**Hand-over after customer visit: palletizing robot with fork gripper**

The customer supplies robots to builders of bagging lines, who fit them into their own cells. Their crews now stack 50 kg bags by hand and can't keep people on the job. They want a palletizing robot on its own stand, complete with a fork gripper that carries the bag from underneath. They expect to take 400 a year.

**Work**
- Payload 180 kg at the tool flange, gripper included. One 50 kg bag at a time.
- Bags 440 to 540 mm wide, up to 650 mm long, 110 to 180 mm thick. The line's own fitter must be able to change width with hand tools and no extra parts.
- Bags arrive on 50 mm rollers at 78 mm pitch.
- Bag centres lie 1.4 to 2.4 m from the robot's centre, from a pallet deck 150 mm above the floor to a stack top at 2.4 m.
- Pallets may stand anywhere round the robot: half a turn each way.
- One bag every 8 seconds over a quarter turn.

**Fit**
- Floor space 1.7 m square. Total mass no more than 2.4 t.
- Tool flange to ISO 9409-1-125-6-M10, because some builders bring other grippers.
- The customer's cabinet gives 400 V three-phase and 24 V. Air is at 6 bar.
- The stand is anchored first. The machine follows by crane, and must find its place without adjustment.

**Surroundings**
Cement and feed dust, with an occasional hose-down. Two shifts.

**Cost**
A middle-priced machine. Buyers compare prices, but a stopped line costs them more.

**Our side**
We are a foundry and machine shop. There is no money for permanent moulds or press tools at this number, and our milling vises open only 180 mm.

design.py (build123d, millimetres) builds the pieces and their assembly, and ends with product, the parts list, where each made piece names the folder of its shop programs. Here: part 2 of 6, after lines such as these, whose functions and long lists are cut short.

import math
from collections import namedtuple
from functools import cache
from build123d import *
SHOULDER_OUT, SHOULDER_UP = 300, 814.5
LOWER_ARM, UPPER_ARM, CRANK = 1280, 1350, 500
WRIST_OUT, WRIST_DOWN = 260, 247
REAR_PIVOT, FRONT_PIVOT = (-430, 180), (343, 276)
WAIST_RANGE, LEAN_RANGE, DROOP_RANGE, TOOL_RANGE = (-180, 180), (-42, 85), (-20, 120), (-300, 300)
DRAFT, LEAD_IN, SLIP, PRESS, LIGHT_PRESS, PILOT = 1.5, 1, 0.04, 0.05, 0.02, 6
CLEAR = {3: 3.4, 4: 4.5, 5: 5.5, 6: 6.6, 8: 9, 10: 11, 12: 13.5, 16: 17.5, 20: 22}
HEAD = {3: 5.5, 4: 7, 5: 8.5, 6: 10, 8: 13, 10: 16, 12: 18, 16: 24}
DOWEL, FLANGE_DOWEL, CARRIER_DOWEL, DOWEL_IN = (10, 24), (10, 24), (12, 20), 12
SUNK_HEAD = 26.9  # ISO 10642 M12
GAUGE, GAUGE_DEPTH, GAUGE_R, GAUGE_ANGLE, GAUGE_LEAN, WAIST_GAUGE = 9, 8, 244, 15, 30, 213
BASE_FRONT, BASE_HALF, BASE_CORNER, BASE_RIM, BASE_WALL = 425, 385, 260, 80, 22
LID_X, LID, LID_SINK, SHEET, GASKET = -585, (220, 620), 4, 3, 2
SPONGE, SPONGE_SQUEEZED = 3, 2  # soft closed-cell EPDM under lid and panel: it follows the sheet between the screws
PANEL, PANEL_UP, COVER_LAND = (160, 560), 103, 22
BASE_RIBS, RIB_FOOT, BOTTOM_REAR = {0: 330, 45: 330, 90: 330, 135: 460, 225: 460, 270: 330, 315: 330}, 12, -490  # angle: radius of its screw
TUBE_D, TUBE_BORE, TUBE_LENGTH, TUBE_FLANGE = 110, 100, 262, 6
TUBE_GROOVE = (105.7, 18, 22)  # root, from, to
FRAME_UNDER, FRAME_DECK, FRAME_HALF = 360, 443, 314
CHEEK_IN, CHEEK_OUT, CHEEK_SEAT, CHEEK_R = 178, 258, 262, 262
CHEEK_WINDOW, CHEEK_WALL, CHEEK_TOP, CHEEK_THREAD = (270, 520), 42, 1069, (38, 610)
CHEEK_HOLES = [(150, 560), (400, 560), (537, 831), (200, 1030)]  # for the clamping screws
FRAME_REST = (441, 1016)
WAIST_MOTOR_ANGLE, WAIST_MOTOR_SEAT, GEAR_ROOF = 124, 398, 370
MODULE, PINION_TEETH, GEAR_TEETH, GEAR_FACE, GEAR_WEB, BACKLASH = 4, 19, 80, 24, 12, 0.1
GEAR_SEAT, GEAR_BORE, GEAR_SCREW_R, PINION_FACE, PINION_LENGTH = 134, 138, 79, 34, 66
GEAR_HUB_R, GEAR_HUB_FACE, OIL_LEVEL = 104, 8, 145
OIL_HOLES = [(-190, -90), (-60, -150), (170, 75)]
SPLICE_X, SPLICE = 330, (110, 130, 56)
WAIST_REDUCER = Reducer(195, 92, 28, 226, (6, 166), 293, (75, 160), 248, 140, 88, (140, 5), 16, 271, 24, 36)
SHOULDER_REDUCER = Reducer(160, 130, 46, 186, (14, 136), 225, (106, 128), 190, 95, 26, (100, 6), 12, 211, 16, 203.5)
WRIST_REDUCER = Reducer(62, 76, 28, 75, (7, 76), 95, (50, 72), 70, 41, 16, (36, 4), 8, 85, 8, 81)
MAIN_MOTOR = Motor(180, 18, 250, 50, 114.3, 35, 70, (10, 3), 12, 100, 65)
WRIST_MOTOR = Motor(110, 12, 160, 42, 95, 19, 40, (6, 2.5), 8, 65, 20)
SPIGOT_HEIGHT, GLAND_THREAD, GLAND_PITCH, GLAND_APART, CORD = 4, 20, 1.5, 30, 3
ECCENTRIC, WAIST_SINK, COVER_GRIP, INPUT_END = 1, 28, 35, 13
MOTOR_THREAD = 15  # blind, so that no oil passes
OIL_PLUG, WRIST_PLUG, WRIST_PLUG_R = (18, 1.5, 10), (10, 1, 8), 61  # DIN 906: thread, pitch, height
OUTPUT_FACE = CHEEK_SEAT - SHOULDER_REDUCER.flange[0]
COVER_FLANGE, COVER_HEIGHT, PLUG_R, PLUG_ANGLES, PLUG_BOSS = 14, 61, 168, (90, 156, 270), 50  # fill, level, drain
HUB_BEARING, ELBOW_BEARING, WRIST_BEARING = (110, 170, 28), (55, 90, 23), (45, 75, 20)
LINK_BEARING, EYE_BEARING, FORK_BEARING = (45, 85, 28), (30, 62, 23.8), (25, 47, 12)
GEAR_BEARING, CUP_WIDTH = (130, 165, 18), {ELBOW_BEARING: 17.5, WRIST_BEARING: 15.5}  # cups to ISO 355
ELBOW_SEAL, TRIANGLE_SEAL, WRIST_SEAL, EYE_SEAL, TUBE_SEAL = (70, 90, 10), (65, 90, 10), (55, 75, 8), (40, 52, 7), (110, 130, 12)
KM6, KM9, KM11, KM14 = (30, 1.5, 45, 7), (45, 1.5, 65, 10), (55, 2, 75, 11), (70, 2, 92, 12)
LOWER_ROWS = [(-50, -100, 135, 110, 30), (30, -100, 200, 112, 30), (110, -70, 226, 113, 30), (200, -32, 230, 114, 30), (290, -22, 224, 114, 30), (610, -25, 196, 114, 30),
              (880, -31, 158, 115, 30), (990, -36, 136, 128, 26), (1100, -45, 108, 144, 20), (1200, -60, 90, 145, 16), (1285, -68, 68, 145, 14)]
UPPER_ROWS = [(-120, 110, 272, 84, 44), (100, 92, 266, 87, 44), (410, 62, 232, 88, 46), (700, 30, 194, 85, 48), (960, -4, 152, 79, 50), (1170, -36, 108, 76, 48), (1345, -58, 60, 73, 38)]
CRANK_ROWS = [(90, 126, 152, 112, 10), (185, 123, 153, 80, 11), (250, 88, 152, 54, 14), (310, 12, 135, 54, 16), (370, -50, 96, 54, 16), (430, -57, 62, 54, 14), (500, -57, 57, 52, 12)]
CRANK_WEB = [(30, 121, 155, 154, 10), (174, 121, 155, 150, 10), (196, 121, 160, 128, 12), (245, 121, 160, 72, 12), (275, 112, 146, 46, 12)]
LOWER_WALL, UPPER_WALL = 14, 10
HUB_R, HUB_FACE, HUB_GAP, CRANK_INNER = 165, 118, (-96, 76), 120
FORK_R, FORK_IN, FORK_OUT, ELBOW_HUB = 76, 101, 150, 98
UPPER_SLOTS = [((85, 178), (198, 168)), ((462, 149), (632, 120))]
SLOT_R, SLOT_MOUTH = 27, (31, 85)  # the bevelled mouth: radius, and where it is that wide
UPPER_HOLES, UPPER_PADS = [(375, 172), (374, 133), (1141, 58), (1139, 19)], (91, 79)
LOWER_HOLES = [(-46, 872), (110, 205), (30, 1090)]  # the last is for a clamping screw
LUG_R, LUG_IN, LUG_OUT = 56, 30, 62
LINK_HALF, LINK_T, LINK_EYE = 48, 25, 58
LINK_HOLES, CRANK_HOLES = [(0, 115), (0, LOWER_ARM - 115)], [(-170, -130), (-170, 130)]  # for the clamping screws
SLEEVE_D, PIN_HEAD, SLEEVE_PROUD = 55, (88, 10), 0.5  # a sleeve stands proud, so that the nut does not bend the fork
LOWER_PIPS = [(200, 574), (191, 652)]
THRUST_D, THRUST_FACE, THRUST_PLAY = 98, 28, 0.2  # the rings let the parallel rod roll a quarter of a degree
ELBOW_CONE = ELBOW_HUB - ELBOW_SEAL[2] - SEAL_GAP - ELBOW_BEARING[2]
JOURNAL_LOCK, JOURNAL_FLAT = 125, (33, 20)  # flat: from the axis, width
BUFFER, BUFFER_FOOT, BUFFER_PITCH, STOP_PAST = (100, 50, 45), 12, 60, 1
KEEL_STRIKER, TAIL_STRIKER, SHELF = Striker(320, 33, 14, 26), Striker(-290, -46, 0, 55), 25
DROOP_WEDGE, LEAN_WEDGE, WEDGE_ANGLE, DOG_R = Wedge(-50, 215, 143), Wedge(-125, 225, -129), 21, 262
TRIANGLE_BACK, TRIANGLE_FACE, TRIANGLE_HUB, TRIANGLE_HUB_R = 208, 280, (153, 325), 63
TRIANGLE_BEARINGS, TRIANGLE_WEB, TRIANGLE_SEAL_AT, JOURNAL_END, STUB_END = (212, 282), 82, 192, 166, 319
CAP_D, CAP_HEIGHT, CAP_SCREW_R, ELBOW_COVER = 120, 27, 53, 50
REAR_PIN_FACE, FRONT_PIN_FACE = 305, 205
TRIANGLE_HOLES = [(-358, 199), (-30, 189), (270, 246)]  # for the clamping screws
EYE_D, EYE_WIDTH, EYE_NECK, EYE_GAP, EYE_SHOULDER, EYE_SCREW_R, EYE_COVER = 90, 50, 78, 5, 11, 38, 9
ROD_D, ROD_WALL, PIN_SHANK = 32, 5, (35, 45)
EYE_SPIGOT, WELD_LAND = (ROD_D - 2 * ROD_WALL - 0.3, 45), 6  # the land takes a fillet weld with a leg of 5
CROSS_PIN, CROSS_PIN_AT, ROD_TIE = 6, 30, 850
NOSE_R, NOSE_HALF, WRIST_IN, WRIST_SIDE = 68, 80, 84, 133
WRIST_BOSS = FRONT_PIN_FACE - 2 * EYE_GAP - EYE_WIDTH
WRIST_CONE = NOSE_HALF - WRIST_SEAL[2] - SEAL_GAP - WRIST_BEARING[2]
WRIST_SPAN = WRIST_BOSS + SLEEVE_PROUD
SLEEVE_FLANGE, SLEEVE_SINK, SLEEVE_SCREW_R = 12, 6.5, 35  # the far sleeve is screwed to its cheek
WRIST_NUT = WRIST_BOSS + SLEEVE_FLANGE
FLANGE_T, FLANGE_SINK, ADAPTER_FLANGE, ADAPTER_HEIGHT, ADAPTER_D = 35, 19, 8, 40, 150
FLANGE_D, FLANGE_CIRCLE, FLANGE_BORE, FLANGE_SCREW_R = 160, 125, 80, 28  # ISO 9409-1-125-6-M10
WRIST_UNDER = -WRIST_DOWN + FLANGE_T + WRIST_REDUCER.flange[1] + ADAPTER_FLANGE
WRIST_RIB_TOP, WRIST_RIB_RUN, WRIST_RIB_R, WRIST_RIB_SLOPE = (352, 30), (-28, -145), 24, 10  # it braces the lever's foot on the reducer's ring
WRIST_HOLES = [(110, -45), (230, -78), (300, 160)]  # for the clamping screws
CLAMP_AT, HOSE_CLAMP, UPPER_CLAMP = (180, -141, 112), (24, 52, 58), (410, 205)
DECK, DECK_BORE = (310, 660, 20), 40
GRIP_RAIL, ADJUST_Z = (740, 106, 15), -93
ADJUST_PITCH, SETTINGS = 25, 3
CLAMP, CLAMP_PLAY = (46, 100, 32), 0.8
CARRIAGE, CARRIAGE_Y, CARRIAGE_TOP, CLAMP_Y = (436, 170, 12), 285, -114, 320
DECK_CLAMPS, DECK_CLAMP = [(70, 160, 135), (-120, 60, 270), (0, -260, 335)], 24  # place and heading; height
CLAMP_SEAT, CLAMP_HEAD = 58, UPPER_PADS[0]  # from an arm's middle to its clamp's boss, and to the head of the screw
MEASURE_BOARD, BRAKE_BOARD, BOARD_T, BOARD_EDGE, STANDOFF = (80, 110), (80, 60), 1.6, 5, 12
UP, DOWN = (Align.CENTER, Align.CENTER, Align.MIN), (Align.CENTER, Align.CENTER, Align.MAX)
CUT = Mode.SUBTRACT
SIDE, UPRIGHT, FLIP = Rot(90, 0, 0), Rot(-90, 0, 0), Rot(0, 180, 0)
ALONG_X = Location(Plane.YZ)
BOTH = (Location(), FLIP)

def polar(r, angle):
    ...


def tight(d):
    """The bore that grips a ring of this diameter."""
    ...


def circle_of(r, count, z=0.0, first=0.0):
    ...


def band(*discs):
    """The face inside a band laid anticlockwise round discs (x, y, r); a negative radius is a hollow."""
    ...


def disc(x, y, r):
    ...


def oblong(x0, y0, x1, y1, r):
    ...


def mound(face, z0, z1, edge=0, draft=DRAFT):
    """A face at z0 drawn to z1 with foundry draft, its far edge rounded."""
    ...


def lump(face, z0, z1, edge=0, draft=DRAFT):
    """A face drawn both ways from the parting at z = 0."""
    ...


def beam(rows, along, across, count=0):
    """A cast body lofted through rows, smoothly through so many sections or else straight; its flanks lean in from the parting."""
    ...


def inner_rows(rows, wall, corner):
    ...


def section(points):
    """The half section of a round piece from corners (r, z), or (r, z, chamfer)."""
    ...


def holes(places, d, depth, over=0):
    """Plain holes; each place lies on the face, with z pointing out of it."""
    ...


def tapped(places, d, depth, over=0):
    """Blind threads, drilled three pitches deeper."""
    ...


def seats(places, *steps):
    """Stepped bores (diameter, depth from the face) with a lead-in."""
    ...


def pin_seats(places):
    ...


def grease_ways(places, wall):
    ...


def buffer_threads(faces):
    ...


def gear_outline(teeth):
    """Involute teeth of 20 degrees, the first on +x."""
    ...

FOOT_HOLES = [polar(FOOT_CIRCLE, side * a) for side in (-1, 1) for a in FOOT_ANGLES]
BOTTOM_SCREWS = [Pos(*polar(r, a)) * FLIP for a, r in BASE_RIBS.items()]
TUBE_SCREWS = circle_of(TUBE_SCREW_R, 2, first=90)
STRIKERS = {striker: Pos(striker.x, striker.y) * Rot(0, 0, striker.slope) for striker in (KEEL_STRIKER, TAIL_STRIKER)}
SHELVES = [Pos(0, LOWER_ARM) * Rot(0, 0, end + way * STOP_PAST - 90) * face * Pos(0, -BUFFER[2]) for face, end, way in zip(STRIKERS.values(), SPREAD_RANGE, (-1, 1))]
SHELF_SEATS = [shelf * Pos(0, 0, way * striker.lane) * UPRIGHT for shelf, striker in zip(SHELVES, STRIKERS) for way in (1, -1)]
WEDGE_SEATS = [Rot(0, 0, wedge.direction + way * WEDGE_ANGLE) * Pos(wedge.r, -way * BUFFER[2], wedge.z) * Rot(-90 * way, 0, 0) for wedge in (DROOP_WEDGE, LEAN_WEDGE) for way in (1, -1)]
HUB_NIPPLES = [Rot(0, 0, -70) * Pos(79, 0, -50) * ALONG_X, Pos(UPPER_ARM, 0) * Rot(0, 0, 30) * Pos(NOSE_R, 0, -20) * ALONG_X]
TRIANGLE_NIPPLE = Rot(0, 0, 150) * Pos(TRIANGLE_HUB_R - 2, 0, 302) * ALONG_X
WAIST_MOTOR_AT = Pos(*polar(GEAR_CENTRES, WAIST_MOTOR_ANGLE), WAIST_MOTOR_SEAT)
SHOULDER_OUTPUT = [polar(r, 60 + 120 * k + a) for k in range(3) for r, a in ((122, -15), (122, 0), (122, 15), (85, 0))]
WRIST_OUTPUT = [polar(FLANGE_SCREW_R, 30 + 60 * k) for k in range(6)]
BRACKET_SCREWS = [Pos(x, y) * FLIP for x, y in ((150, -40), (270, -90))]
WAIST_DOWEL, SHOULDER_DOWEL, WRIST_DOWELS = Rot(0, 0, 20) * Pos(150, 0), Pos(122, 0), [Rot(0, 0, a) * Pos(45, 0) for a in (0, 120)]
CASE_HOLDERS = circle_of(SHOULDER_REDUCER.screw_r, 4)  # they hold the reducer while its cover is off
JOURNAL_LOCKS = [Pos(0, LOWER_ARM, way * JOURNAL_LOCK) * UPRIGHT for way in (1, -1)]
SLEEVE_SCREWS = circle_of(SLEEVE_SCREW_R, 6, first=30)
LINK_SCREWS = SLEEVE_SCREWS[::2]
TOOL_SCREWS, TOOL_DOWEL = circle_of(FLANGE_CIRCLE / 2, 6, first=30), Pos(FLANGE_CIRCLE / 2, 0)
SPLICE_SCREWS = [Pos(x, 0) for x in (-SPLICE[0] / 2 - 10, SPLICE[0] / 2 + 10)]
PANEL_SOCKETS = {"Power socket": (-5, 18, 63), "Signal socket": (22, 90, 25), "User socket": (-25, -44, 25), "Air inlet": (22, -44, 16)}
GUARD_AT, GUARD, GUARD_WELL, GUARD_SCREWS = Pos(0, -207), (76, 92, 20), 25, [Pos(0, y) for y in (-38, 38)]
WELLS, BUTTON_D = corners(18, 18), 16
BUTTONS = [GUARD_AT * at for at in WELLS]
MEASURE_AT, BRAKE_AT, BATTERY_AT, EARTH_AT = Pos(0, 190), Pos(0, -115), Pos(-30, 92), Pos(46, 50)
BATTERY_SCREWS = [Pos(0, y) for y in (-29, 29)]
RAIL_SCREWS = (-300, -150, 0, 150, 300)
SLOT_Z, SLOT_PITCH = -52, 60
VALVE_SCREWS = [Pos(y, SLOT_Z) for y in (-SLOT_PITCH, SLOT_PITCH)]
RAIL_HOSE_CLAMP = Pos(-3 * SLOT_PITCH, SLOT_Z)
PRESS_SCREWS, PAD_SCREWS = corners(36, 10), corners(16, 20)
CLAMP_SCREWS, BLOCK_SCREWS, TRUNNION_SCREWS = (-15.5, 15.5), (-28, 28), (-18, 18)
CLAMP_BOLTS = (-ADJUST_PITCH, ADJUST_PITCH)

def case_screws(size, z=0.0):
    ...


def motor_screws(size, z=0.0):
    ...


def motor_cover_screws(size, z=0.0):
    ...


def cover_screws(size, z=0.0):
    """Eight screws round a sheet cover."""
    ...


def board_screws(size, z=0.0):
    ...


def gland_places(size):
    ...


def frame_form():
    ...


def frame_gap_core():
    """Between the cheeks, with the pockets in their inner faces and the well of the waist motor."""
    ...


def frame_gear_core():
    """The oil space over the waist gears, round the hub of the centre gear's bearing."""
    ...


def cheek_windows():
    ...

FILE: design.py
@cache
def make_frame():
    under = UPRIGHT * Pos(0, 0, FRAME_UNDER) * FLIP
    cheeks = [Pos(SHOULDER_OUT, SHOULDER_UP) * side * Pos(0, 0, CHEEK_SEAT) for side in BOTH]
    deck = UPRIGHT * Pos(0, 0, FRAME_DECK - 1)
    with BuildPart() as frame:
        add(frame_form())
        add([frame_gap_core(), frame_gear_core(), *cheek_windows()], mode=CUT)
        seats(cheeks, (2 * SHOULDER_REDUCER.spigot_r, 24), (2 * SHOULDER_REDUCER.case_r + 4, CHEEK_SEAT - CHEEK_IN + 1))
        tapped([face * at for face in cheeks for at in case_screws(SHOULDER_REDUCER)], 12, 28)
        tapped([face * at for face in cheeks for at in CASE_HOLDERS], 10, 22)
        holes([cheeks[0] * Pos(polar(GAUGE_R, a)) for a in (GAUGE_ANGLE, 180)], GAUGE, CHEEK_SEAT - CHEEK_IN + 1)
        pin_seats([Pos(SHOULDER_OUT + REAR_PIVOT[0], SHOULDER_UP + REAR_PIVOT[1], REAR_PIN_FACE)])
        seats([under], (2 * WAIST_REDUCER.spigot_r, GEAR_HUB_FACE))
        seats([under * Pos(0, 0, -GEAR_HUB_FACE)], (tight(GEAR_BEARING[1]), GEAR_BEARING[2]))
        tapped([under * at for at in case_screws(WAIST_REDUCER)], 16, 26)
        holes([deck * Pos(0, 0, 6)], TUBE_SEAL[1] + 16, 6)
        seats([deck], TUBE_SEAL[1:], (TUBE_D + 6, FRAME_DECK - FRAME_UNDER))
        seats([UPRIGHT * WAIST_MOTOR_AT], (MAIN_MOTOR.spigot, 8), (92, WAIST_MOTOR_SEAT - FRAME_UNDER - 4))
        tapped([UPRIGHT * WAIST_MOTOR_AT * at for at in motor_screws(MAIN_MOTOR)], 12, MOTOR_THREAD)
        with BuildSketch(Plane(deck * Pos(SPLICE_X, 0))):
            RectangleRounded(SPLICE[0] + 46, SPLICE[1] + 6, 10)
        extrude(amount=6, mode=CUT)
        tapped([deck * Pos(SPLICE_X, 0) * at for at in SPLICE_SCREWS], 6, 9)
        holes([deck * Pos(x, y) for x, y in OIL_HOLES], OIL_PLUG[0], 25, 8)
        with Locations((*FRAME_REST, -CHEEK_OUT - 1)):
            Cone(11, 0, 6.6, align=UP, mode=CUT)  # the resting post is drilled away
        holes([Pos(x, y, CHEEK_SEAT) for x, y in CHEEK_HOLES], PILOT + 1, 2 * CHEEK_SEAT)
        tapped([Pos(x, 400) * side * Pos(0, 0, FRAME_HALF) for x in (-119, 79) for side in BOTH], 20, 22)  # for fork-lift pockets
        tapped([Pos(*CHEEK_THREAD, CHEEK_SEAT - 1)], 16, 22)  # for the user's equipment
        buffer_threads([Pos(SHOULDER_OUT, SHOULDER_UP) * seat for seat in WEDGE_SEATS])
    return frame.part


@cache
def reducer_cover_form():
    with BuildPart() as cover:
        with BuildSketch(Plane.XZ) as wall:
            Polygon((0, 0), (SHOULDER_REDUCER.flange_r, 0), (SHOULDER_REDUCER.flange_r - 1, COVER_FLANGE + 10), (199, COVER_FLANGE + 11), (197, 34), (130, 54), (128, COVER_HEIGHT),
                    (0, COVER_HEIGHT), align=None)
            fillet(wall.vertices().filter_by(lambda v: v.X > 140 and v.Y > 10), 4)
        revolve(axis=Axis.Z)
        add([mound(disc(*polar(PLUG_R, a), 18), 33, PLUG_BOSS, 2, 5) for a in PLUG_ANGLES])
    return cover.part


@cache
def reducer_cover_core():
    with BuildPart() as core:
        with BuildSketch(Plane.XZ) as room:
            Polygon((0, -20), (183, -20), (184, 0), (181, 22), (150, 32), (0, 32), align=None)
            fillet(room.vertices().filter_by(lambda v: v.X > 140 and v.Y > 10), 4)
        revolve(axis=Axis.Z)
    return core.part


@cache
def make_reducer_cover():
    with BuildPart() as cover:
        add(reducer_cover_form())
        add(reducer_cover_core(), mode=CUT)
        seats([FLIP], (2 * SHOULDER_REDUCER.spigot_r, 10))
        seats([Pos(0, 0, COVER_HEIGHT)], (MAIN_MOTOR.spigot, 8), (70, 30))
        with BuildSketch(Plane.XY.offset(COVER_FLANGE)):
            with PolarLocations(SHOULDER_REDUCER.screw_r + 10, SHOULDER_REDUCER.screws, 180 / SHOULDER_REDUCER.screws):
                SlotCenterToCenter(20, 22)
        extrude(amount=20, mode=CUT)
        holes(case_screws(SHOULDER_REDUCER, COVER_FLANGE), CLEAR[12], COVER_FLANGE)
        tapped(motor_screws(MAIN_MOTOR, COVER_HEIGHT), 12, MOTOR_THREAD)
        holes([Pos(*polar(PLUG_R, a), PLUG_BOSS) for a in PLUG_ANGLES], OIL_PLUG[0], 30)
    return cover.part


def motor_outline(size):
    """A square with its corners cut off."""
    a, b = size.square / 2 - 12, round(size.square * 0.29) - 4
    return band(*[(x, y, 10) for x, y in ((a, -b), (a, b), (b, a), (-b, a), (-a, b), (-a, -b), (-b, -a), (b, -a))])


def motor_cover_form(size):
    with BuildPart() as cover:
        add(mound(motor_outline(size), 0, size.cover, 6))
        add(mound(oblong(-30, -size.square / 2 - 3, 30, -size.square / 2 + 8, 3), 0, size.cover - 7))
    return cover.part


def motor_cover_room(size):
    """Its corners leave the gasket a land beside the housing's screw channels."""
    x, y = size.square / 2 - 19, size.square / 2 - 9
    return oblong(-x, -y, x, y, size.room_r)


def motor_cover_core(size):
    return lump(motor_cover_room(size), -20, size.cover - 7, 4, 2)


def motor_cover(size):
    with BuildPart() as cover:
        add(motor_cover_form(size))
        add(motor_cover_core(size), mode=CUT)
        split(bisect_by=Plane.XZ.offset(size.square / 2), keep=Keep.BOTTOM)
        holes(gland_places(size), GLAND_THREAD, 14)
        holes(motor_cover_screws(size, size.cover), 10, size.cover - COVER_GRIP)
        holes(motor_cover_screws(size, size.cover), CLEAR[5], size.cover)
    return cover.part


@cache
def make_motor_cover():
    return motor_cover(MAIN_MOTOR)


@cache
def make_wrist_motor_cover():
    return motor_cover(WRIST_MOTOR)


def motor_gasket(size):
    with BuildPart() as gasket:
        extrude(motor_outline(size), GASKET)
        extrude(motor_cover_room(size), GASKET, mode=CUT)
        holes(motor_cover_screws(size, GASKET), CLEAR[5], GASKET)
    return gasket.part


@cache
def make_motor_gasket():
    return motor_gasket(MAIN_MOTOR)


@cache
def make_wrist_motor_gasket():
    return motor_gasket(WRIST_MOTOR)


# ---------------------------------------------------------------- arms

def dog_angles(wedge, limits):
    """Where a link's two dogs have their faces, each with the side on which its metal lies."""
    return [(wedge.direction + end + way * (WEDGE_ANGLE + STOP_PAST), way) for end, way in zip(limits, (-1, 1))]


@cache
def lower_arm_form():
    dog = [(130, 10), (DOG_R - 10, 10), (DOG_R - 11, 24), (110, 85)]
    with BuildPart() as arm:
        add(beam(LOWER_ROWS, (0, 1, 0), (1, 0, 0), 20))
        add(lump(disc(0, 0, HUB_R), 2 - HUB_FACE, HUB_FACE - 2, 8))
        add(mound(disc(0, 0, 105), HUB_FACE - 6, HUB_FACE, draft=15))
        add(mound(disc(0, 0, SHOULDER_REDUCER.carrier_r - 4), 10 - HUB_FACE, -OUTPUT_FACE))
        add(lump(disc(0, LOWER_ARM, FORK_R + 2), 2 - FORK_OUT, FORK_OUT - 2, 6))
        add([mound(disc(0, LOWER_ARM, 64), way * (FORK_OUT - 6), way * FORK_OUT, draft=15) for way in (1, -1)])
        add(lump(band((-10, 835, 12), (-10, 910, 12), (-48, 896, 12), (-48, 848, 12)), -10, 10, 3))  # lifting lug
        add([Rot(0, 0, angle) * mound(band(*[(x, way * y, 10) for x, y in dog[::way]]), HUB_GAP[0] + 2, 2 - OUTPUT_FACE, 3, 1) for angle, way in dog_angles(LEAN_WEDGE, LEAN_RANGE)])
        add([lump(disc(x, y, 9), -12, 12, 3) for x, y in LOWER_PIPS])
        add(mound(disc(*LOWER_HOLES[1], 18), -HUB_FACE, -CLAMP_HEAD, draft=8), mode=CUT)  # well for the screw of a harness clamp
    return arm.part


def clamp_boss(x, y):
    """The seat of a harness clamp inside an arm."""
    return mound(disc(x, y, 20), -CLAMP_SEAT - 25, -CLAMP_SEAT, draft=8)


@cache
def lower_arm_core():
    rows = [(120, -10, 190, 60, 16), (200, -12, 208, 62, 16), *inner_rows(LOWER_ROWS[4:7], LOWER_WALL, 16), (990, -18, 118, 90, 16), (1150, -28, 82, 86, 16)]
    with BuildPart() as core:
        add(beam(rows, (0, 1, 0), (1, 0, 0)))
        add(lump(band((-267, -190, 30), (270, -190, 30), (270, 130, 30), (-267, 200, 30)), *HUB_GAP, 12))
        add(mound(disc(0, 0, 140), HUB_GAP[0] + 5, HUB_GAP[0] - 9, 6, 10))
        add(lump(band((-110, 966, 30), (190, 922, 30), (190, 1380, 30), (-110, 1380, 30)), -FORK_IN, FORK_IN, 10))
        extrude([shelf * Pos(way * 43, 0) * oblong(-97, -SHELF, 97, 0, 4) for shelf, way in zip(SHELVES, (1, -1))], FORK_OUT, both=True, mode=CUT)
        add(clamp_boss(*LOWER_HOLES[1]), mode=CUT)
    return core.part


@cache
def make_lower_arm():
    output = FLIP * Pos(0, 0, OUTPUT_FACE)
    ears = [Pos(0, LOWER_ARM) * side * Pos(0, 0, FORK_OUT) for side in BOTH]
    with BuildPart() as arm:
        add(lower_arm_form())
        add(lower_arm_core(), mode=CUT)
        seats([output], (SHOULDER_REDUCER.pilot[0], 8), (94, OUTPUT_FACE + HUB_GAP[0]))
        tapped([output * Pos(x, y) for x, y in SHOULDER_OUTPUT], 16, 34)
        holes([output * SHOULDER_DOWEL], CARRIER_DOWEL[0], DOWEL_IN + 2)
        holes([Pos(*polar(GAUGE_R, GAUGE_ANGLE + GAUGE_LEAN), HUB_FACE)], GAUGE, 2 * GAUGE_DEPTH)
        seats([Pos(0, 0, HUB_FACE)], (tight(HUB_BEARING[1]), HUB_BEARING[2]), (HUB_BEARING[1] - 12, HUB_FACE - HUB_GAP[1]))
        seats(ears, (KM14[0], FORK_OUT - FORK_IN))
        holes([at * Pos(0, 0, FORK_R) for at in JOURNAL_LOCKS], 10, FORK_R - JOURNAL_FLAT[0])
        holes([at * Pos(0, 0, FORK_R) for at in JOURNAL_LOCKS], CLEAR[10], 18, 2)
        tapped([ears[1] * at for at in circle_of(CAP_SCREW_R, 4, first=45)], 5, 12)
        buffer_threads(SHELF_SEATS)
        holes([Pos(x, y, FORK_OUT) for x, y in LOWER_HOLES], PILOT, 2 * FORK_OUT)
        holes([Pos(LOWER_HOLES[1])], CLEAR[10], FORK_OUT)  # for the screw of a harness clamp
    return arm.part


def link_gap(way):
    """The fork for the parallel rod, which folds down beside the lever on the side given."""
    discs = [(-CRANK - 70, -70, 30), (-CRANK + 42, -70, 30), (-CRANK + 92, -52, -20), (-CRANK + 350, 64, 20), (-CRANK - 70, 80, 30)]
    return lump(band(*[(x, way * y, r) for x, y, r in discs[::way]]), -LUG_IN, LUG_IN, 4)


def crank_dog(angle, way):
    """A horn of the disc; it tapers from the parting."""
    sections = []
    for r, width, thickness in ((100, 118, 35), (DOG_R, 30, 29)):
        x, y = polar(r, angle)
        sections.append(Pos(x - width / 2, y, (CRANK_INNER + OUTPUT_FACE) / 2) * SIDE * oblong(-width / 2, -thickness / 2, width / 2, thickness / 2, 3).outer_wire())
    return Solid.make_loft(sections[::way], ruled=True)


@cache
def crank_form():
    with BuildPart() as crank:
        add(beam(CRANK_ROWS, (-1, 0, 0), (0, 0, 1), 14))
        add(beam(CRANK_WEB, (-1, 0, 0), (0, 0, 1)))
        add([crank_dog(*dog) for dog in dog_angles(DROOP_WEDGE, DROOP_RANGE)])
        with Locations((0, 0, CRANK_INNER)):
            Cylinder(SHOULDER_REDUCER.carrier_r, OUTPUT_FACE - CRANK_INNER, align=UP)
        with Locations((-CRANK, 0)):
            Cylinder(LUG_R, 2 * LUG_OUT)
    return crank.part


def crank_core():
    """The fork, and a pocket that opens into it."""
    return link_gap(1).fuse(SIDE * lump(band((-272, 104, 14), (-322, 80, 24), (-362, 52, 20), (-362, 10, 22)), -32, 32, 8))


@cache
def make_crank():
    output, r, end = Pos(0, 0, OUTPUT_FACE), (HUB_BEARING[0] - SLIP) / 2, HUB_FACE - HUB_BEARING[2]
    with BuildPart() as crank:
        add(crank_form())
        add(crank_core(), mode=CUT)
        revolve(section([(0, end), (r, end, LEAD_IN), (r, CRANK_INNER), (0, CRANK_INNER)]), Axis.Z)  # it floats in the hub bearing
        seats([output], (SHOULDER_REDUCER.pilot[0], 8), (70, OUTPUT_FACE - end))
        holes([output * Pos(x, y) for x, y in SHOULDER_OUTPUT], 16, OUTPUT_FACE - CRANK_INNER)
        holes([output * SHOULDER_DOWEL], CARRIER_DOWEL[0], DOWEL_IN + 2)
        holes([output * Pos(-GAUGE_R, 0)], GAUGE, GAUGE_DEPTH, 5)
        seats([Pos(-CRANK, 0) * side * Pos(0, 0, LUG_OUT) for side in BOTH], (SLEEVE_D, LUG_OUT - LUG_IN))
        tapped([Pos(-CRANK, 0, LUG_OUT) * at for at in LINK_SCREWS], 6, 19)
        holes([Pos(x, y, OUTPUT_FACE) for x, y in CRANK_HOLES], PILOT, 70, 5)
    return crank.part


@cache
def parallel_rod_form():
    neck = LINK_HALF + 60
    with BuildPart() as rod:
        add(lump(band((0, 0, LINK_EYE), (neck, 60, -60), (neck, LOWER_ARM - 60, -60), (0, LOWER_ARM, LINK_EYE), (-neck, LOWER_ARM - 60, -60), (-neck, 60, -60)), 2 - LINK_T, LINK_T - 2, 6, 2))
        add([mound(disc(0, y, 50), way * (LINK_T - 5), way * LINK_T, draft=15) for y in (0, LOWER_ARM) for way in (1, -1)])
        add([mound(oblong(-29, 85, 29, LOWER_ARM - 85, 18), way * LINK_T, way * 8, 5, 15) for way in (1, -1)], mode=CUT)
    return rod.part


@cache
def make_parallel_rod():
    with BuildPart() as rod:
        add(parallel_rod_form())
        seats([Pos(0, y, LINK_T) for y in (0, LOWER_ARM)], (tight(LINK_BEARING[1]), LINK_T + LINK_BEARING[2] / 2), (LINK_BEARING[1] - 8, 2 * LINK_T))
        holes([Pos(x, y, LINK_T) for x, y in LINK_HOLES], PILOT, 2 * LINK_T)
    return rod.part


@cache
def upper_arm_form():
    with BuildPart() as arm:
        add(beam(UPPER_ROWS, (1, 0, 0), (0, 1, 0), 16))
        add(lump(band((0, 0, 80), (165, -62, -80), (288, 70, 17), (60, 108, 24), (-70, 100, 24)), 2 - ELBOW_HUB, ELBOW_HUB - 2, 9))
        add(lump(band((-CRANK, 0, LUG_R), (-400, -124, -80), (0, -10, 32), (420, 95, 32), (-70, 118, 20), (-190, 162, -100)), 2 - LUG_OUT, LUG_OUT - 2, 9))
        add(lump(disc(UPPER_ARM, 0, NOSE_R), 2 - NOSE_HALF, NOSE_HALF - 2, 8))
        for striker, face in STRIKERS.items():
            half = striker.lane + BUFFER[1] / 2 + 2
            add(lump(face * oblong(-BUFFER[0] / 2 - 6, 0, BUFFER[0] / 2 + 6, SHELF, 6), -half, half, 3, 1))
        for x, r, face in ((-CRANK, 45, LUG_OUT), (0, 62, ELBOW_HUB), (UPPER_ARM, 54, NOSE_HALF)):
            add([mound(disc(x, 0, r), way * (face - 6), way * face, draft=15) for way in (1, -1)])
        add([mound(band((*a, 15), (*b, 15)), way * 70, way * face, draft=5) for a, b, face in zip(UPPER_HOLES[::2], UPPER_HOLES[1::2], UPPER_PADS) for way in (1, -1)])
    return arm.part


@cache
def upper_arm_core():
    rows = inner_rows(UPPER_ROWS, UPPER_WALL, 36)
    with BuildPart() as core:
        add(beam([(-190, 126, 262, 72, 36)] + rows[1:-1] + [(1288, -38, 64, 63, 36)], (1, 0, 0), (0, 1, 0)))
        add([lump(band((*a, SLOT_R + 2), (*b, SLOT_R + 2)), -125, 125) for a, b in UPPER_SLOTS])
        r, face = SLOT_MOUTH
        add([mound(band((*a, r), (*b, r)), way * face, way * end, draft=slope) for a, b in UPPER_SLOTS for way in (1, -1) for end, slope in ((face - 6, 45), (125, DRAFT))])
        add(lump(band((140, -60, 42), (125, 135, 48)), -42, 42, 12))  # cable way from the elbow
        add(lump(band((-60, 66, 14), (0, 0, -64), (84, 26, 15), (165, -62, -100), (262, 72, 14), (255, 130, 20), (-50, 150, 20)), -70, 70, 10))  # round the hub
        add(lump(band((-350, 6, 26), (-245, -60, -60), (-100, 4, 26), (-58, 92, 17), (-190, 162, -120)), -41, 41, 10))  # in the tail
        add(link_gap(-1))
        add(lump(oblong(-300, -42, -248, 0, 6), -LUG_IN, LUG_IN, 4))  # blunts the wall where the fork runs out
        add(lump(band((1170, 20, 36), (1275, -105, 36)), -36, 36, 14))
        add(mound(band((1195, 30, 30), (1235, 22, 30)), 0, -120))  # window for the wrist motor's cables
        add(lump(band((-125, -50, 22), (-125, 0, 22)), -26, 26, 8))  # opening under the tail
        add(clamp_boss(*UPPER_HOLES[1]), mode=CUT)
    return core.part


@cache
def make_upper_arm():
    with BuildPart() as arm:
        add(upper_arm_form())
        add(upper_arm_core(), mode=CUT)
        seats([side * Pos(0, 0, ELBOW_HUB) for side in BOTH], (tight(ELBOW_BEARING[1]), ELBOW_HUB - ELBOW_CONE))
        seats([Pos(UPPER_ARM, 0) * side * Pos(0, 0, NOSE_HALF) for side in BOTH], (tight(WRIST_BEARING[1]), NOSE_HALF - WRIST_CONE))
        add(upper_arm_hub_cores(), mode=CUT)
        grease_ways(HUB_NIPPLES, 42)
        seats([Pos(-CRANK, 0) * side * Pos(0, 0, LUG_OUT) for side in BOTH], (SLEEVE_D, LUG_OUT - LUG_IN))
        tapped([Pos(-CRANK, 0, LUG_OUT) * at for at in LINK_SCREWS], 6, 19)
        holes([Pos(x, y, ELBOW_HUB) for x, y in UPPER_HOLES], 10, 2 * ELBOW_HUB)  # M10, for the user's equipment
        holes([Pos(UPPER_HOLES[1])], CLEAR[10], ELBOW_HUB)  # for the screw of a harness clamp
    return arm.part


def upper_arm_hub_cores():
    return [lump(disc(0, 0, ELBOW_BEARING[1] / 2 - 4), -130, 130), lump(disc(UPPER_ARM, 0, WRIST_BEARING[1] / 2 - 4), -112, 112)]

@cache
def triangle_form():
    with BuildPart() as link:
        add(mound(band((*REAR_PIVOT, 42), (0, 32, 48), (*FRONT_PIVOT, 41), (85, 645, -400), (-168, 118, 150)), TRIANGLE_BACK, TRIANGLE_FACE, 9))
        add(mound(band((-64, 180, 9), (4, 174, 9), (-6, 198, 9), (-66, 204, 9)), TRIANGLE_FACE + 1, TRIANGLE_FACE - 8, draft=15), mode=CUT)
        add([mound(band((*a, 8), (*b, 8)), TRIANGLE_FACE + 1, TRIANGLE_FACE - 4, draft=30) for a, b in (((-362, 198), (-216, 228)), ((130, 218), (272, 246)))], mode=CUT)
        add([mound(disc(0, 0, TRIANGLE_HUB_R), TRIANGLE_BACK, end) for end in TRIANGLE_HUB])
        add(mound(disc(*REAR_PIVOT, 30), TRIANGLE_FACE - 5, REAR_PIN_FACE, draft=3))
        add(mound(disc(*FRONT_PIVOT, 38), TRIANGLE_FACE - 15, TRIANGLE_FACE + 8, 3, 3))
        add(mound(disc(*FRONT_PIVOT, 25), TRIANGLE_FACE + 9, TRIANGLE_FACE - 4, draft=10), mode=CUT)
        add(mound(disc(*FRONT_PIVOT, 32), TRIANGLE_BACK, FRONT_PIN_FACE, draft=15))
    return link.part


def triangle_cores():
    """Pockets in its back."""
    pockets = [band((-376, 160, 14), (-78, 48, 14), (-115, 218, 14), (-188, 228, 14), (-364, 196, 14)), band((-40, 70, 14), (22, 76, 14), (8, 214, 14), (-74, 220, 14)),
               band((66, 68, 14), (304, 240, 14), (292, 258, 14), (85, 645, -424), (52, 206, 14))]
    depth = TRIANGLE_FACE - TRIANGLE_BACK - 16
    return [Pos(0, 0, TRIANGLE_BACK) * core for core in [lump(disc(*REAR_PIVOT, 26), -25, 34, 8, 3), *[lump(pocket, -25, depth, 8, 3) for pocket in pockets]]]


@cache
def make_triangle():
    inner, outer = TRIANGLE_HUB
    with BuildPart() as link:
        add(triangle_form())
        add(triangle_cores(), mode=CUT)
        seats([Pos(0, 0, outer)], (tight(ELBOW_BEARING[1]), outer - TRIANGLE_BEARINGS[1]), (TRIANGLE_WEB, outer - inner))  # the cups stand back to back on the web
        seats([Pos(0, 0, inner) * FLIP], (98, TRIANGLE_SEAL_AT - inner), (tight(ELBOW_BEARING[1]), TRIANGLE_BEARINGS[0] + ELBOW_BEARING[2] - inner))
        tapped(circle_of(CAP_SCREW_R, 4, outer, 45), 5, 12)
        pin_seats([Pos(*REAR_PIVOT, REAR_PIN_FACE), Pos(*FRONT_PIVOT, FRONT_PIN_FACE) * FLIP])
        holes([Pos(x, y, TRIANGLE_FACE) for x, y in TRIANGLE_HOLES], PILOT, 24)
        grease_ways([TRIANGLE_NIPPLE], 18)
    return link.part


@cache
def wrist_housing_form():
    keel = ((0, 0, 50), (170, -126, 20), (292, -126, 20))
    with BuildPart() as housing:
        add(mound(band(*keel, (*FRONT_PIVOT, 44), (102, 50, -42)), 0, WRIST_SIDE, 7, 1))
        add(mound(band(*keel, (292, -85, 20)), 0, -WRIST_SIDE, 7, 1))
        add([mound(disc(0, 0, 42), way * (WRIST_SIDE - 8), way * WRIST_BOSS) for way in (1, -1)])
        add(mound(disc(*FRONT_PIVOT, 32), WRIST_SIDE - 8, WRIST_BOSS))
        with Locations(UPRIGHT * Pos(WRIST_OUT, 0, WRIST_UNDER)):
            Cylinder(WRIST_REDUCER.flange_r + 2, 34, align=UP)
        fillet(housing.edges(Select.NEW).group_by(Axis.Y)[-1], 6)  # the lever's foot
        add(mound(band((192, -90, 18), (272, -90, 18), (320, 165, 16), (278, 178, 16), (188, 10, 18)), WRIST_SIDE + 1, WRIST_SIDE - 12, 4, 20), mode=CUT)
    return housing.part


@cache
def wrist_housing_core():
    with BuildPart() as core:
        add(lump(band((-80, -170, 20), (85, -170, 20), (125, -122, -18), (410, -84, 20), (410, 340, 20), (-80, 340, 20)), -WRIST_IN, WRIST_IN, 8, 1))
        rib = mound(band((*WRIST_RIB_RUN, WRIST_RIB_R), (0, 0, WRIST_RIB_R)), 30, 0, 5, 3)
        add(Pos(*WRIST_RIB_TOP, WRIST_IN) * Rot(WRIST_RIB_SLOPE, 0, 0) * rib, mode=CUT)
        fillet(core.edges(Select.NEW), 3)
        keel = ((58, -42, 14), (140, -88, 14), (282, -88, 14))  # pockets
        add(mound(band(*keel, (346, 218, 16), (304, 234, 14), (102, 50, -58), (64, -22, 12)), WRIST_IN - 10, WRIST_IN + 18, 5, 3))
        add(mound(band(*keel, (66, -6, 14)), 10 - WRIST_IN, -WRIST_IN - 18, 5, 3))
    return core.part


@cache
def make_wrist_housing():
    under = UPRIGHT * Pos(WRIST_OUT, 0, WRIST_UNDER) * FLIP
    with BuildPart() as housing:
        add(wrist_housing_form())
        add(wrist_housing_core(), mode=CUT)
        seats([side * Pos(0, 0, WRIST_BOSS) for side in BOTH], (SLEEVE_D, WRIST_BOSS - WRIST_IN))
        pin_seats([Pos(*FRONT_PIVOT, WRIST_BOSS)])
        with Locations((*FRONT_PIVOT, WRIST_IN)):
            Cone(SUNK_HEAD / 2, 0, SUNK_HEAD / 2, align=UP, mode=CUT)  # the upper arm passes this face
        tapped([FLIP * Pos(0, 0, WRIST_BOSS) * at for at in SLEEVE_SCREWS], 6, 17)
        holes([under * Pos(0, 0, 20)], 2 * WRIST_REDUCER.flange_r + 8, 20)
        seats([under], (ADAPTER_D, 34))
        tapped([under * at for at in case_screws(WRIST_REDUCER)], 8, 18)
        with BuildSketch(Plane(Pos(CLAMP_AT) * SIDE)):
            RectangleRounded(HOSE_CLAMP[0] + 4, HOSE_CLAMP[1] + 24, 10)
        extrude(amount=10, mode=CUT)
        tapped([Pos(CLAMP_AT) * SIDE], 8, 20)
        tapped([Pos(0, 0, -WRIST_SIDE) * at for at in BRACKET_SCREWS], 8, 19)
        holes([Pos(x, y, WRIST_SIDE) for x, y in WRIST_HOLES], PILOT, 2 * WRIST_SIDE)
    return housing.part


# ---------------------------------------------------------------- pivots and drive parts

def turned(points):
    with BuildPart() as piece:
        revolve(section(points), Axis.Z)
    return piece.part


def sleeve(bore, outside, length, edge=0.5):
    return turned([(bore / 2, 0, edge), (outside / 2, 0, edge), (outside / 2, length, edge), (bore / 2, length, edge)])


def keyway(width, reach, z0, z1, angle=0):
    with Locations(Rot(0, 0, angle) * Pos(reach / 2, 0, z0)):
        Box(reach, width, z1 - z0, align=UP, mode=CUT)


@cache
def make_cable_tube():
    flange = WAIST_REDUCER.pilot[0] / 2 - SLIP
    r, top, (root, z0, z1) = TUBE_D / 2, TUBE_FLANGE - 0.2, TUBE_GROOVE
    groove = [(r, z0), (root / 2, z0), (root / 2, z1), (r, z1)]
    with BuildPart() as tube:
        revolve(section([(TUBE_BORE / 2, 0, 1.5), (flange, 0, LEAD_IN), (flange, top), (r, top), *groove, (r, TUBE_LENGTH, 1.5), (TUBE_BORE / 2, TUBE_LENGTH, 1.5)]), Axis.Z)
        holes([at * FLIP for at in TUBE_SCREWS], 6, top)
    return tube.part


def centre_gear_blank(stock):
    tip = MODULE * (GEAR_TEETH + 2) / 2
    return turned([(GEAR_BORE / 2 - stock, 0, LEAD_IN + stock), (tip, 0), (tip, GEAR_FACE), (tip - 24, GEAR_FACE), (tip - 36, GEAR_WEB), (GEAR_BORE / 2 - stock, GEAR_WEB)])


@cache
def make_centre_gear():
    tip = MODULE * (GEAR_TEETH + 2) / 2
    with BuildPart() as gear:
        extrude(gear_outline(GEAR_TEETH), GEAR_FACE, dir=(0, 0, 1))
        revolve(section([(0, GEAR_WEB), (tip - 36, GEAR_WEB), (tip - 24, GEAR_FACE), (0, GEAR_FACE)]), Axis.Z, mode=CUT)
        seats([FLIP], (GEAR_BORE, GEAR_WEB))
        holes(circle_of(GEAR_SCREW_R, 6, GEAR_WEB), CLEAR[8], GEAR_WEB)
    return gear.part


def pinion_blank(stock):
    tip, r = MODULE * (PINION_TEETH + 2) / 2, MAIN_MOTOR.shaft / 2 - stock
    return turned([(r, 0), (tip, 0), (tip, PINION_FACE), (28, PINION_FACE), (28, PINION_LENGTH, LEAD_IN), (r, PINION_LENGTH, LEAD_IN + stock)])


@cache
def make_pinion():
    with BuildPart() as pinion:
        extrude(gear_outline(PINION_TEETH), PINION_FACE, dir=(0, 0, 1))
        revolve(section([(0, PINION_FACE), (28, PINION_FACE), (28, PINION_LENGTH, LEAD_IN), (0, PINION_LENGTH)]), Axis.Z)
        seats([Pos(0, 0, PINION_LENGTH)], (MAIN_MOTOR.shaft, PINION_LENGTH))
        keyway(MAIN_MOTOR.key[0], MAIN_MOTOR.shaft / 2 + MAIN_MOTOR.key[1] + 0.3, 0, PINION_LENGTH)  # DIN 6885
    return pinion.part


def journal(*end):
    """Its tip centres the spacer, and a set screw in the ear bears on its flat."""
    shoulder = ELBOW_CONE + ELBOW_BEARING[2]
    tip, r, plain = ELBOW_CONE - 6, ELBOW_BEARING[0] / 2, (KM14[0] - SLIP) / 2
    with BuildPart() as piece:
        revolve(section([(CLEAR[20] / 2, tip), (r, tip, LEAD_IN), (r, shoulder), (plain, shoulder, LEAD_IN), (plain, JOURNAL_END, 1.5), *end]), Axis.Z)
        with Locations(Pos(0, JOURNAL_FLAT[0], JOURNAL_LOCK) * UPRIGHT):
            Box(KM14[0], JOURNAL_FLAT[1], 5, align=UP, mode=CUT)
    return piece.part


@cache
def make_elbow_journal():
    return journal((CLEAR[20] / 2, JOURNAL_END))


@cache
def make_stub_journal():
    track, r = TRIANGLE_SEAL[0] / 2, ELBOW_BEARING[0] / 2
    return journal((track, JOURNAL_END), (track, TRIANGLE_BEARINGS[0], LEAD_IN), (r, TRIANGLE_BEARINGS[0]), (r, STUB_END, 1.5), (CLEAR[20] / 2, STUB_END))


def cone_spacer(bearing, length, stock):
    """It takes the clamping force past the rollers. It is turned with stock on each end, and ground to 0.03 less than the gap measured between its own two cones.
    Its belly keeps it near the middle of the hub until the shaft is in."""
    r, end, belly = bearing[0] / 2 + 0.1, bearing[0] / 2 + 3.5, bearing[1] / 2 - 7
    return turned([(r, -stock, 0.5 + stock), (end, -stock), (end, 6), (belly, 12), (belly, length - 12), (end, length - 6), (end, length + stock), (r, length + stock, 0.5 + stock)])


@cache
def make_elbow_spacer(stock=0):
    return cone_spacer(ELBOW_BEARING, 2 * ELBOW_CONE, stock)


@cache
def make_wrist_spacer(stock=0):
    return cone_spacer(WRIST_BEARING, 2 * WRIST_CONE, stock)


@cache
def make_triangle_spacer(stock=0):
    """Ground to suit its cones, like the other two."""
    r, outside, length = ELBOW_BEARING[0] / 2 + 0.1, ELBOW_BEARING[0] / 2 + 4, TRIANGLE_BEARINGS[1] - TRIANGLE_BEARINGS[0] - ELBOW_BEARING[2]
    return turned([(x, z, 0.5 + stock) for x, z in ((r, -stock), (outside, -stock), (outside, length + stock), (r, length + stock))])


@cache
def make_triangle_cap():
    spigot, r = TRIANGLE_BEARINGS[1] + ELBOW_BEARING[2] - TRIANGLE_HUB[1], ELBOW_BEARING[1] / 2 - SLIP
    groove = [(r, -12), (r - 2.4, -12), (r - 2.4, -8), (r, -8)]
    with BuildPart() as cap:
        revolve(section([(0, CAP_HEIGHT - 4), (40, CAP_HEIGHT - 4), (40, spigot), (r, spigot, LEAD_IN), *groove, (r, 0), (CAP_D / 2, 0), (CAP_D / 2, CAP_HEIGHT, 1), (0, CAP_HEIGHT)]), Axis.Z)
        holes(circle_of(CAP_SCREW_R, 4, CAP_HEIGHT, 45), 9.5, 7)
        holes(circle_of(CAP_SCREW_R, 4, CAP_HEIGHT, 45), CLEAR[5], CAP_HEIGHT)
    return cap.part


@cache
def make_elbow_cover():
    r = KM14[2] / 2 + 1
    with BuildPart() as cover:
        revolve(section([(0, ELBOW_COVER - 4), (r, ELBOW_COVER - 4), (r, 0, 0.5), (CAP_D / 2, 0), (CAP_D / 2, ELBOW_COVER, 2), (0, ELBOW_COVER)]), Axis.Z)
        holes(circle_of(CAP_SCREW_R, 4, ELBOW_COVER, 45), CLEAR[5], ELBOW_COVER)
    return cover.part


def headed_pin(near, far):
    r, head, t = KM9[0] / 2, PIN_HEAD[0] / 2, PIN_HEAD[1]
    end = -far - KM9[3] - 2
    return turned([(0, end), (r, end, 1.5), (r, near), (head, near), (head, near + t, 2), (0, near + t)])


@cache
def make_link_pin():
    """Its shank is pressed into the near lug and its head is screwed to it; the nut clamps the bearing against the shank's shoulder."""
    r, screws = (SLEEVE_D + PRESS) / 2, [Pos(0, 0, LUG_OUT + PIN_HEAD[1]) * at for at in LINK_SCREWS]
    with BuildPart() as pin:
        add(headed_pin(LUG_OUT, LUG_OUT))
        revolve(section([(0, THRUST_FACE), (r, THRUST_FACE, 0.5), (r, LUG_OUT), (0, LUG_OUT)]), Axis.Z)
        holes(screws, HEAD[6] + 1, SLEEVE_SINK)
        holes(screws, CLEAR[6], PIN_HEAD[1])
    return pin.part


@cache
def make_wrist_shaft():
    return headed_pin(WRIST_SPAN, WRIST_NUT)


@cache
def make_link_sleeve():
    """Pressed into the far lug, which closes it onto the pin."""
    return sleeve(KM9[0] + SLIP, SLEEVE_D + PRESS, LUG_OUT + SLEEVE_PROUD - THRUST_FACE)


@cache
def make_thrust_ring():
    """Clamped beside the bearing's inner ring; its greased rim faces the rod's eye."""
    r, hub, start, face = (KM9[0] + SLIP) / 2, SLEEVE_D / 2, LINK_BEARING[2] / 2, LINK_T + THRUST_PLAY
    return turned([(r, start, 0.5), (hub, start, 0.5), (hub, face), (THRUST_D / 2, face), (THRUST_D / 2, THRUST_FACE, 0.5), (r, THRUST_FACE, 0.5)])


@cache
def make_wrist_sleeve():
    return sleeve(KM9[0] + SLIP, SLEEVE_D - SLIP, WRIST_SPAN - WRIST_CONE - WRIST_BEARING[2])


@cache
def make_flanged_sleeve():
    """z = 0 on the wrist housing's far boss."""
    r, outside, rim, tip = (KM9[0] + SLIP) / 2, (SLEEVE_D - SLIP) / 2, PIN_HEAD[0] / 2, WRIST_CONE + WRIST_BEARING[2] - WRIST_BOSS
    screws = [Pos(0, 0, SLEEVE_FLANGE) * at for at in SLEEVE_SCREWS]
    with BuildPart() as piece:
        revolve(section([(r, tip, 0.5), (outside, tip, 0.5), (outside, 0), (rim, 0), (rim, SLEEVE_FLANGE, 1), (r, SLEEVE_FLANGE, 0.5)]), Axis.Z)
        holes(screws, HEAD[6] + 1, SLEEVE_SINK)
        holes(screws, CLEAR[6], SLEEVE_FLANGE)
    return piece.part


def rod_pin_blank():
    r, collar, seat = (PIN_SHANK[0] + PRESS) / 2, EYE_GAP + EYE_SHOULDER, EYE_BEARING[0] / 2
    return turned([(0, -PIN_SHANK[1]), (r, -PIN_SHANK[1], LEAD_IN), (r, 0), (EYE_SEAL[0] / 2, 0), (EYE_SEAL[0] / 2, collar, LEAD_IN), (seat, collar), (seat, EYE_WIDTH, 1.5), (0, EYE_WIDTH)])


@cache
def make_rod_pin():
    """Pressed in, and kept against its collar by a screw from behind."""
    with BuildPart() as pin:
        add(rod_pin_blank())
        tapped([FLIP * Pos(0, 0, PIN_SHANK[1])], 12, 27)
    return pin.part


@cache
def rod_eye_form():
    with BuildPart() as eye:
        add(lump(disc(0, 0, EYE_D / 2 + 1), -EYE_WIDTH / 2, EYE_WIDTH / 2))
        with Locations(ALONG_X * Pos(0, 0, EYE_NECK)):
            Cone(24, ROD_D / 2 + WELD_LAND, EYE_NECK - 36, align=DOWN)
    return eye.part


@cache
def make_rod_eye():
    """Its spigot centres it in the tube, and a cross pin clocks and secures it; it is bored after welding, in one set-up with its fellow."""
    r, end = EYE_SPIGOT[0] / 2, EYE_NECK + EYE_SPIGOT[1]
    with BuildPart() as eye:
        add(rod_eye_form())
        add(ALONG_X * turned([(0, EYE_NECK), (r, EYE_NECK), (r, end, LEAD_IN), (0, end)]))
        seats([Pos(0, 0, EYE_WIDTH / 2)], (EYE_BEARING[1], EYE_WIDTH - EYE_SHOULDER), (48, EYE_WIDTH))
        seats([FLIP * Pos(0, 0, EYE_WIDTH / 2)], EYE_SEAL[1:])
        tapped(circle_of(EYE_SCREW_R, 4, EYE_WIDTH / 2, 45), 5, 10)
        holes([Pos(EYE_NECK + CROSS_PIN_AT, 0, ROD_D / 2)], CROSS_PIN, ROD_D)
    return eye.part


def eye_cover_blank():
    spigot, r = EYE_SHOULDER + EYE_BEARING[2] - EYE_WIDTH, EYE_BEARING[1] / 2 - SLIP
    return turned([(0, 0), (26, 0), (26, spigot), (r, spigot, LEAD_IN), (r, 0), (EYE_D / 2, 0), (EYE_D / 2, EYE_COVER - 4, 1), (20, EYE_COVER - 4), (18, EYE_COVER), (0, EYE_COVER)])


@cache
def make_eye_cover():
    with BuildPart() as cover:
        add(eye_cover_blank())
        holes(circle_of(EYE_SCREW_R, 4, EYE_COVER, 45), CLEAR[5], EYE_COVER)
        holes([FLIP], WRIST_PLUG[0], EYE_COVER)  # for grease
    return cover.part


def rod_tube(centres):
    with BuildPart() as tube:
        with BuildSketch():
            Circle(ROD_D / 2)
            Circle(ROD_D / 2 - ROD_WALL, mode=CUT)
        extrude(amount=centres - 2 * EYE_NECK)
        holes([Pos(0, ROD_D / 2, z) * UPRIGHT for z in (CROSS_PIN_AT, centres - 2 * EYE_NECK - CROSS_PIN_AT)], CROSS_PIN, ROD_D + 1, 1)  # the slotted pins also vent it for welding
    return tube.part


@cache
def make_lower_rod():
    return rod_tube(LOWER_ARM)


@cache
def make_upper_rod():
    return rod_tube(UPPER_ARM)


@cache
def make_motor_adapter():
    size, r = WRIST_REDUCER, ADAPTER_D / 2 - SLIP
    with BuildPart() as adapter:
        revolve(section([(size.spigot_r, 0, 0.5), (size.flange_r, 0), (size.flange_r, ADAPTER_FLANGE), (r, ADAPTER_FLANGE), (r, ADAPTER_HEIGHT, LEAD_IN), (WRIST_MOTOR.spigot / 2, ADAPTER_HEIGHT, 0.5),
                         (WRIST_MOTOR.spigot / 2, 17), (67, 17), (67, 5), (size.spigot_r, 5)]), Axis.Z)
        holes(case_screws(size, ADAPTER_FLANGE), CLEAR[8], ADAPTER_FLANGE)
        tapped(motor_screws(WRIST_MOTOR, ADAPTER_HEIGHT), 8, 15)
        holes(circle_of(WRIST_PLUG_R, 2, ADAPTER_HEIGHT, 90), WRIST_PLUG[0], 24)
    return adapter.part


@cache
def make_cable_bracket():
    x, y = UPPER_CLAMP
    with BuildPart() as bracket:
        extrude(band((120, -45, 10), (278, -108, 10), (x + 12, y - 25, 8), (x + 12, y + 21, 8), (x - 10, y + 21, 8), (120, 0, 10)), SHEET)
        holes([*BRACKET_SCREWS, Pos(x, y) * FLIP], CLEAR[8], SHEET)
    return bracket.part


@cache
def make_tool_flange():
    pilot, height = WRIST_REDUCER.pilot[0] / 2, FLANGE_T - WRIST_REDUCER.pilot[1] - 1
    with BuildPart() as flange:
        revolve(section([(0, 8), (FLANGE_BORE / 2, 8), (FLANGE_BORE / 2, 0, LEAD_IN), (FLANGE_D / 2, 0, 1), (FLANGE_D / 2, 22, 1), (55, 22), (55, FLANGE_T, 1), (pilot, FLANGE_T, 0.5), (pilot, height), (0, height)]), Axis.Z)
        holes([Pos(x, y) * FLIP for x, y in WRIST_OUTPUT], 18, FLANGE_SINK)
        holes([Pos(x, y) * FLIP for x, y in WRIST_OUTPUT], CLEAR[10], FLANGE_T)
        holes([at * FLIP for at in (*TOOL_SCREWS, TOOL_DOWEL)], 10, FLANGE_T)
        holes([Pos(0, 0, FLANGE_T) * at for at in WRIST_DOWELS], FLANGE_DOWEL[0], DOWEL_IN + 2)
        holes([Pos(0, FLANGE_D / 2, 11) * UPRIGHT], GAUGE, GAUGE_DEPTH)  # under the one in the reducer's case, for a forked gauge
    return flange.part


# ---------------------------------------------------------------- covers and boards of the base

def sheet_cover(size, thickness, window=False):
    with BuildPart() as cover:
        with BuildSketch():
            RectangleRounded(*size, 10)
            if window:
                RectangleRounded(size[0] - 2 * COVER_LAND, size[1] - 2 * COVER_LAND, 12, mode=CUT)
        extrude(amount=thickness)
        holes(cover_screws(size, thickness), CLEAR[6], thickness)
    return cover.part


@cache
def make_lid():
    return sheet_cover(LID, SHEET)


@cache
def make_bottom_plate():
    """It guards the lines under the base, and lets water out round its edge."""
    inset, clear = BASE_WALL + 3, 30
    x, y, side = BASE_FRONT - BASE_CORNER, BASE_HALF - BASE_CORNER, BASE_HALF - inset - 20
    with BuildPart() as plate:
        extrude(band((BOTTOM_REAR + 20, -side, 20), (x, -y, BASE_CORNER - inset), (x, y, BASE_CORNER - inset), (BOTTOM_REAR + 20, side, 20)), SHEET)
        holes([Pos(x, y, SHEET) for x, y in FOOT_HOLES if abs(y) < abs(x)], 2 * clear, SHEET)
        extrude([band((x, y, clear), (x, 2 * y, clear)) for x, y in FOOT_HOLES if abs(y) > abs(x)], SHEET, mode=CUT)
        holes(BOTTOM_SCREWS, CLEAR[6], SHEET)
    return plate.part


@cache
def make_lid_gasket():
    return sheet_cover(LID, SPONGE, True)


@cache
def make_panel_gasket():
    return sheet_cover(PANEL, SPONGE, True)


@cache
def make_connector_panel():
    with BuildPart() as panel:
        add(sheet_cover(PANEL, SHEET))
        for x, y, d in PANEL_SOCKETS.values():
            holes([Pos(x, y, SHEET)], d + 0.5, SHEET)
        holes([at * FLIP for at in BUTTONS], BUTTON_D + 0.5, SHEET)
        holes([MEASURE_AT * at for at in board_screws(MEASURE_BOARD, SHEET)] + [BRAKE_AT * at for at in board_screws(BRAKE_BOARD, SHEET)], 4.2, SHEET)
        holes([EARTH_AT * FLIP], CLEAR[6], SHEET)
        holes([BATTERY_AT * at * FLIP for at in BATTERY_SCREWS], 3, SHEET)
        holes([GUARD_AT * at * FLIP for at in GUARD_SCREWS], 4, SHEET)
    return panel.part


@cache
def make_button_guard():
    """The brake buttons lie 11 deep in its wells, where only a finger reaches them."""
    width, length, t = GUARD
    with BuildPart() as guard:
        with BuildSketch():
            RectangleRounded(width, length, 12)
        extrude(amount=t)
        holes([at * FLIP for at in WELLS], GUARD_WELL, t)
        holes([at * FLIP for at in GUARD_SCREWS], CLEAR[4], t)
    return guard.part


def circuit_board(size):
    with BuildPart() as board:
        with BuildSketch():
            Rectangle(*size)
        extrude(amount=BOARD_T)
        holes(board_screws(size, BOARD_T), 3.2, BOARD_T)
    return board.part


@cache
def make_measurement_board():
    return circuit_board(MEASURE_BOARD)


@cache
def make_brake_board():
    return circuit_board(BRAKE_BOARD)


# ---------------------------------------------------------------- gripper

@cache
def make_gripper_deck():
    width, length, t = DECK
    with BuildPart() as deck:
        with BuildSketch():
            RectangleRounded(width, length, 3)
        extrude(amount=-t)
        seats([Location()], (DECK_BORE, t))
        holes(TOOL_SCREWS, CLEAR[10], t)
        holes([TOOL_DOWEL], 10, 14)  # blind, so that the dowel cannot drop out
        holes(PRESS_SCREWS, 6, t)
        holes([Pos(x, y) for x, y, _ in DECK_CLAMPS], 8, t)
        tapped([Rot(0, 0, turn) * Pos(width / 2, y, -t / 2) * ALONG_X for turn in (0, 180) for y in RAIL_SCREWS], 8, 18)
    return deck.part


@cache
def make_gripper_rail():
    length, height, t = GRIP_RAIL
    with BuildPart() as rail:
        with BuildSketch() as outline:
            Rectangle(length, height, align=(Align.CENTER, Align.MAX))
            chamfer(outline.vertices().group_by(Axis.Y)[-1], (length - DECK[1]) / 2)
            fillet(outline.vertices(), 3)
            with Locations((0, SLOT_Z)), GridLocations(SLOT_PITCH, 1, 10, 1):
                SlotOverall(38, 24, rotation=90, mode=CUT)
        extrude(amount=t)
        holes([Pos(y, -DECK[2] / 2, t) for y in RAIL_SCREWS], CLEAR[8], t)
        holes([Pos(side * (CLAMP_Y + ADJUST_PITCH * (1 - k)), ADJUST_Z, t) for side in (-1, 1) for k in range(SETTINGS + 2)], CLEAR[8], t)
        holes([RAIL_HOSE_CLAMP * FLIP], 8, t)
        holes([at * FLIP for at in VALVE_SCREWS], 5, t)
    return rail.part


@cache
def make_rail_clamp():
    width, length, height = CLAMP
    with BuildPart() as clamp:
        Box(*CLAMP, align=UP)
        with Locations((CLAMP_PLAY / 2, 0, -GRIP_RAIL[1] - CARRIAGE_TOP)):
            Box(GRIP_RAIL[2] + CLAMP_PLAY, length, height, align=UP, mode=CUT)
        bolts = [Pos(width / 2, y, ADJUST_Z - CARRIAGE_TOP) * ALONG_X for y in CLAMP_BOLTS]
        holes(bolts, HEAD[8] + 1, width / 2)  # the heads bear on the rail itself
        holes(bolts, 8, width)
        tapped([Pos(x, 0) * FLIP for x in CLAMP_SCREWS], 8, 20)
    return clamp.part
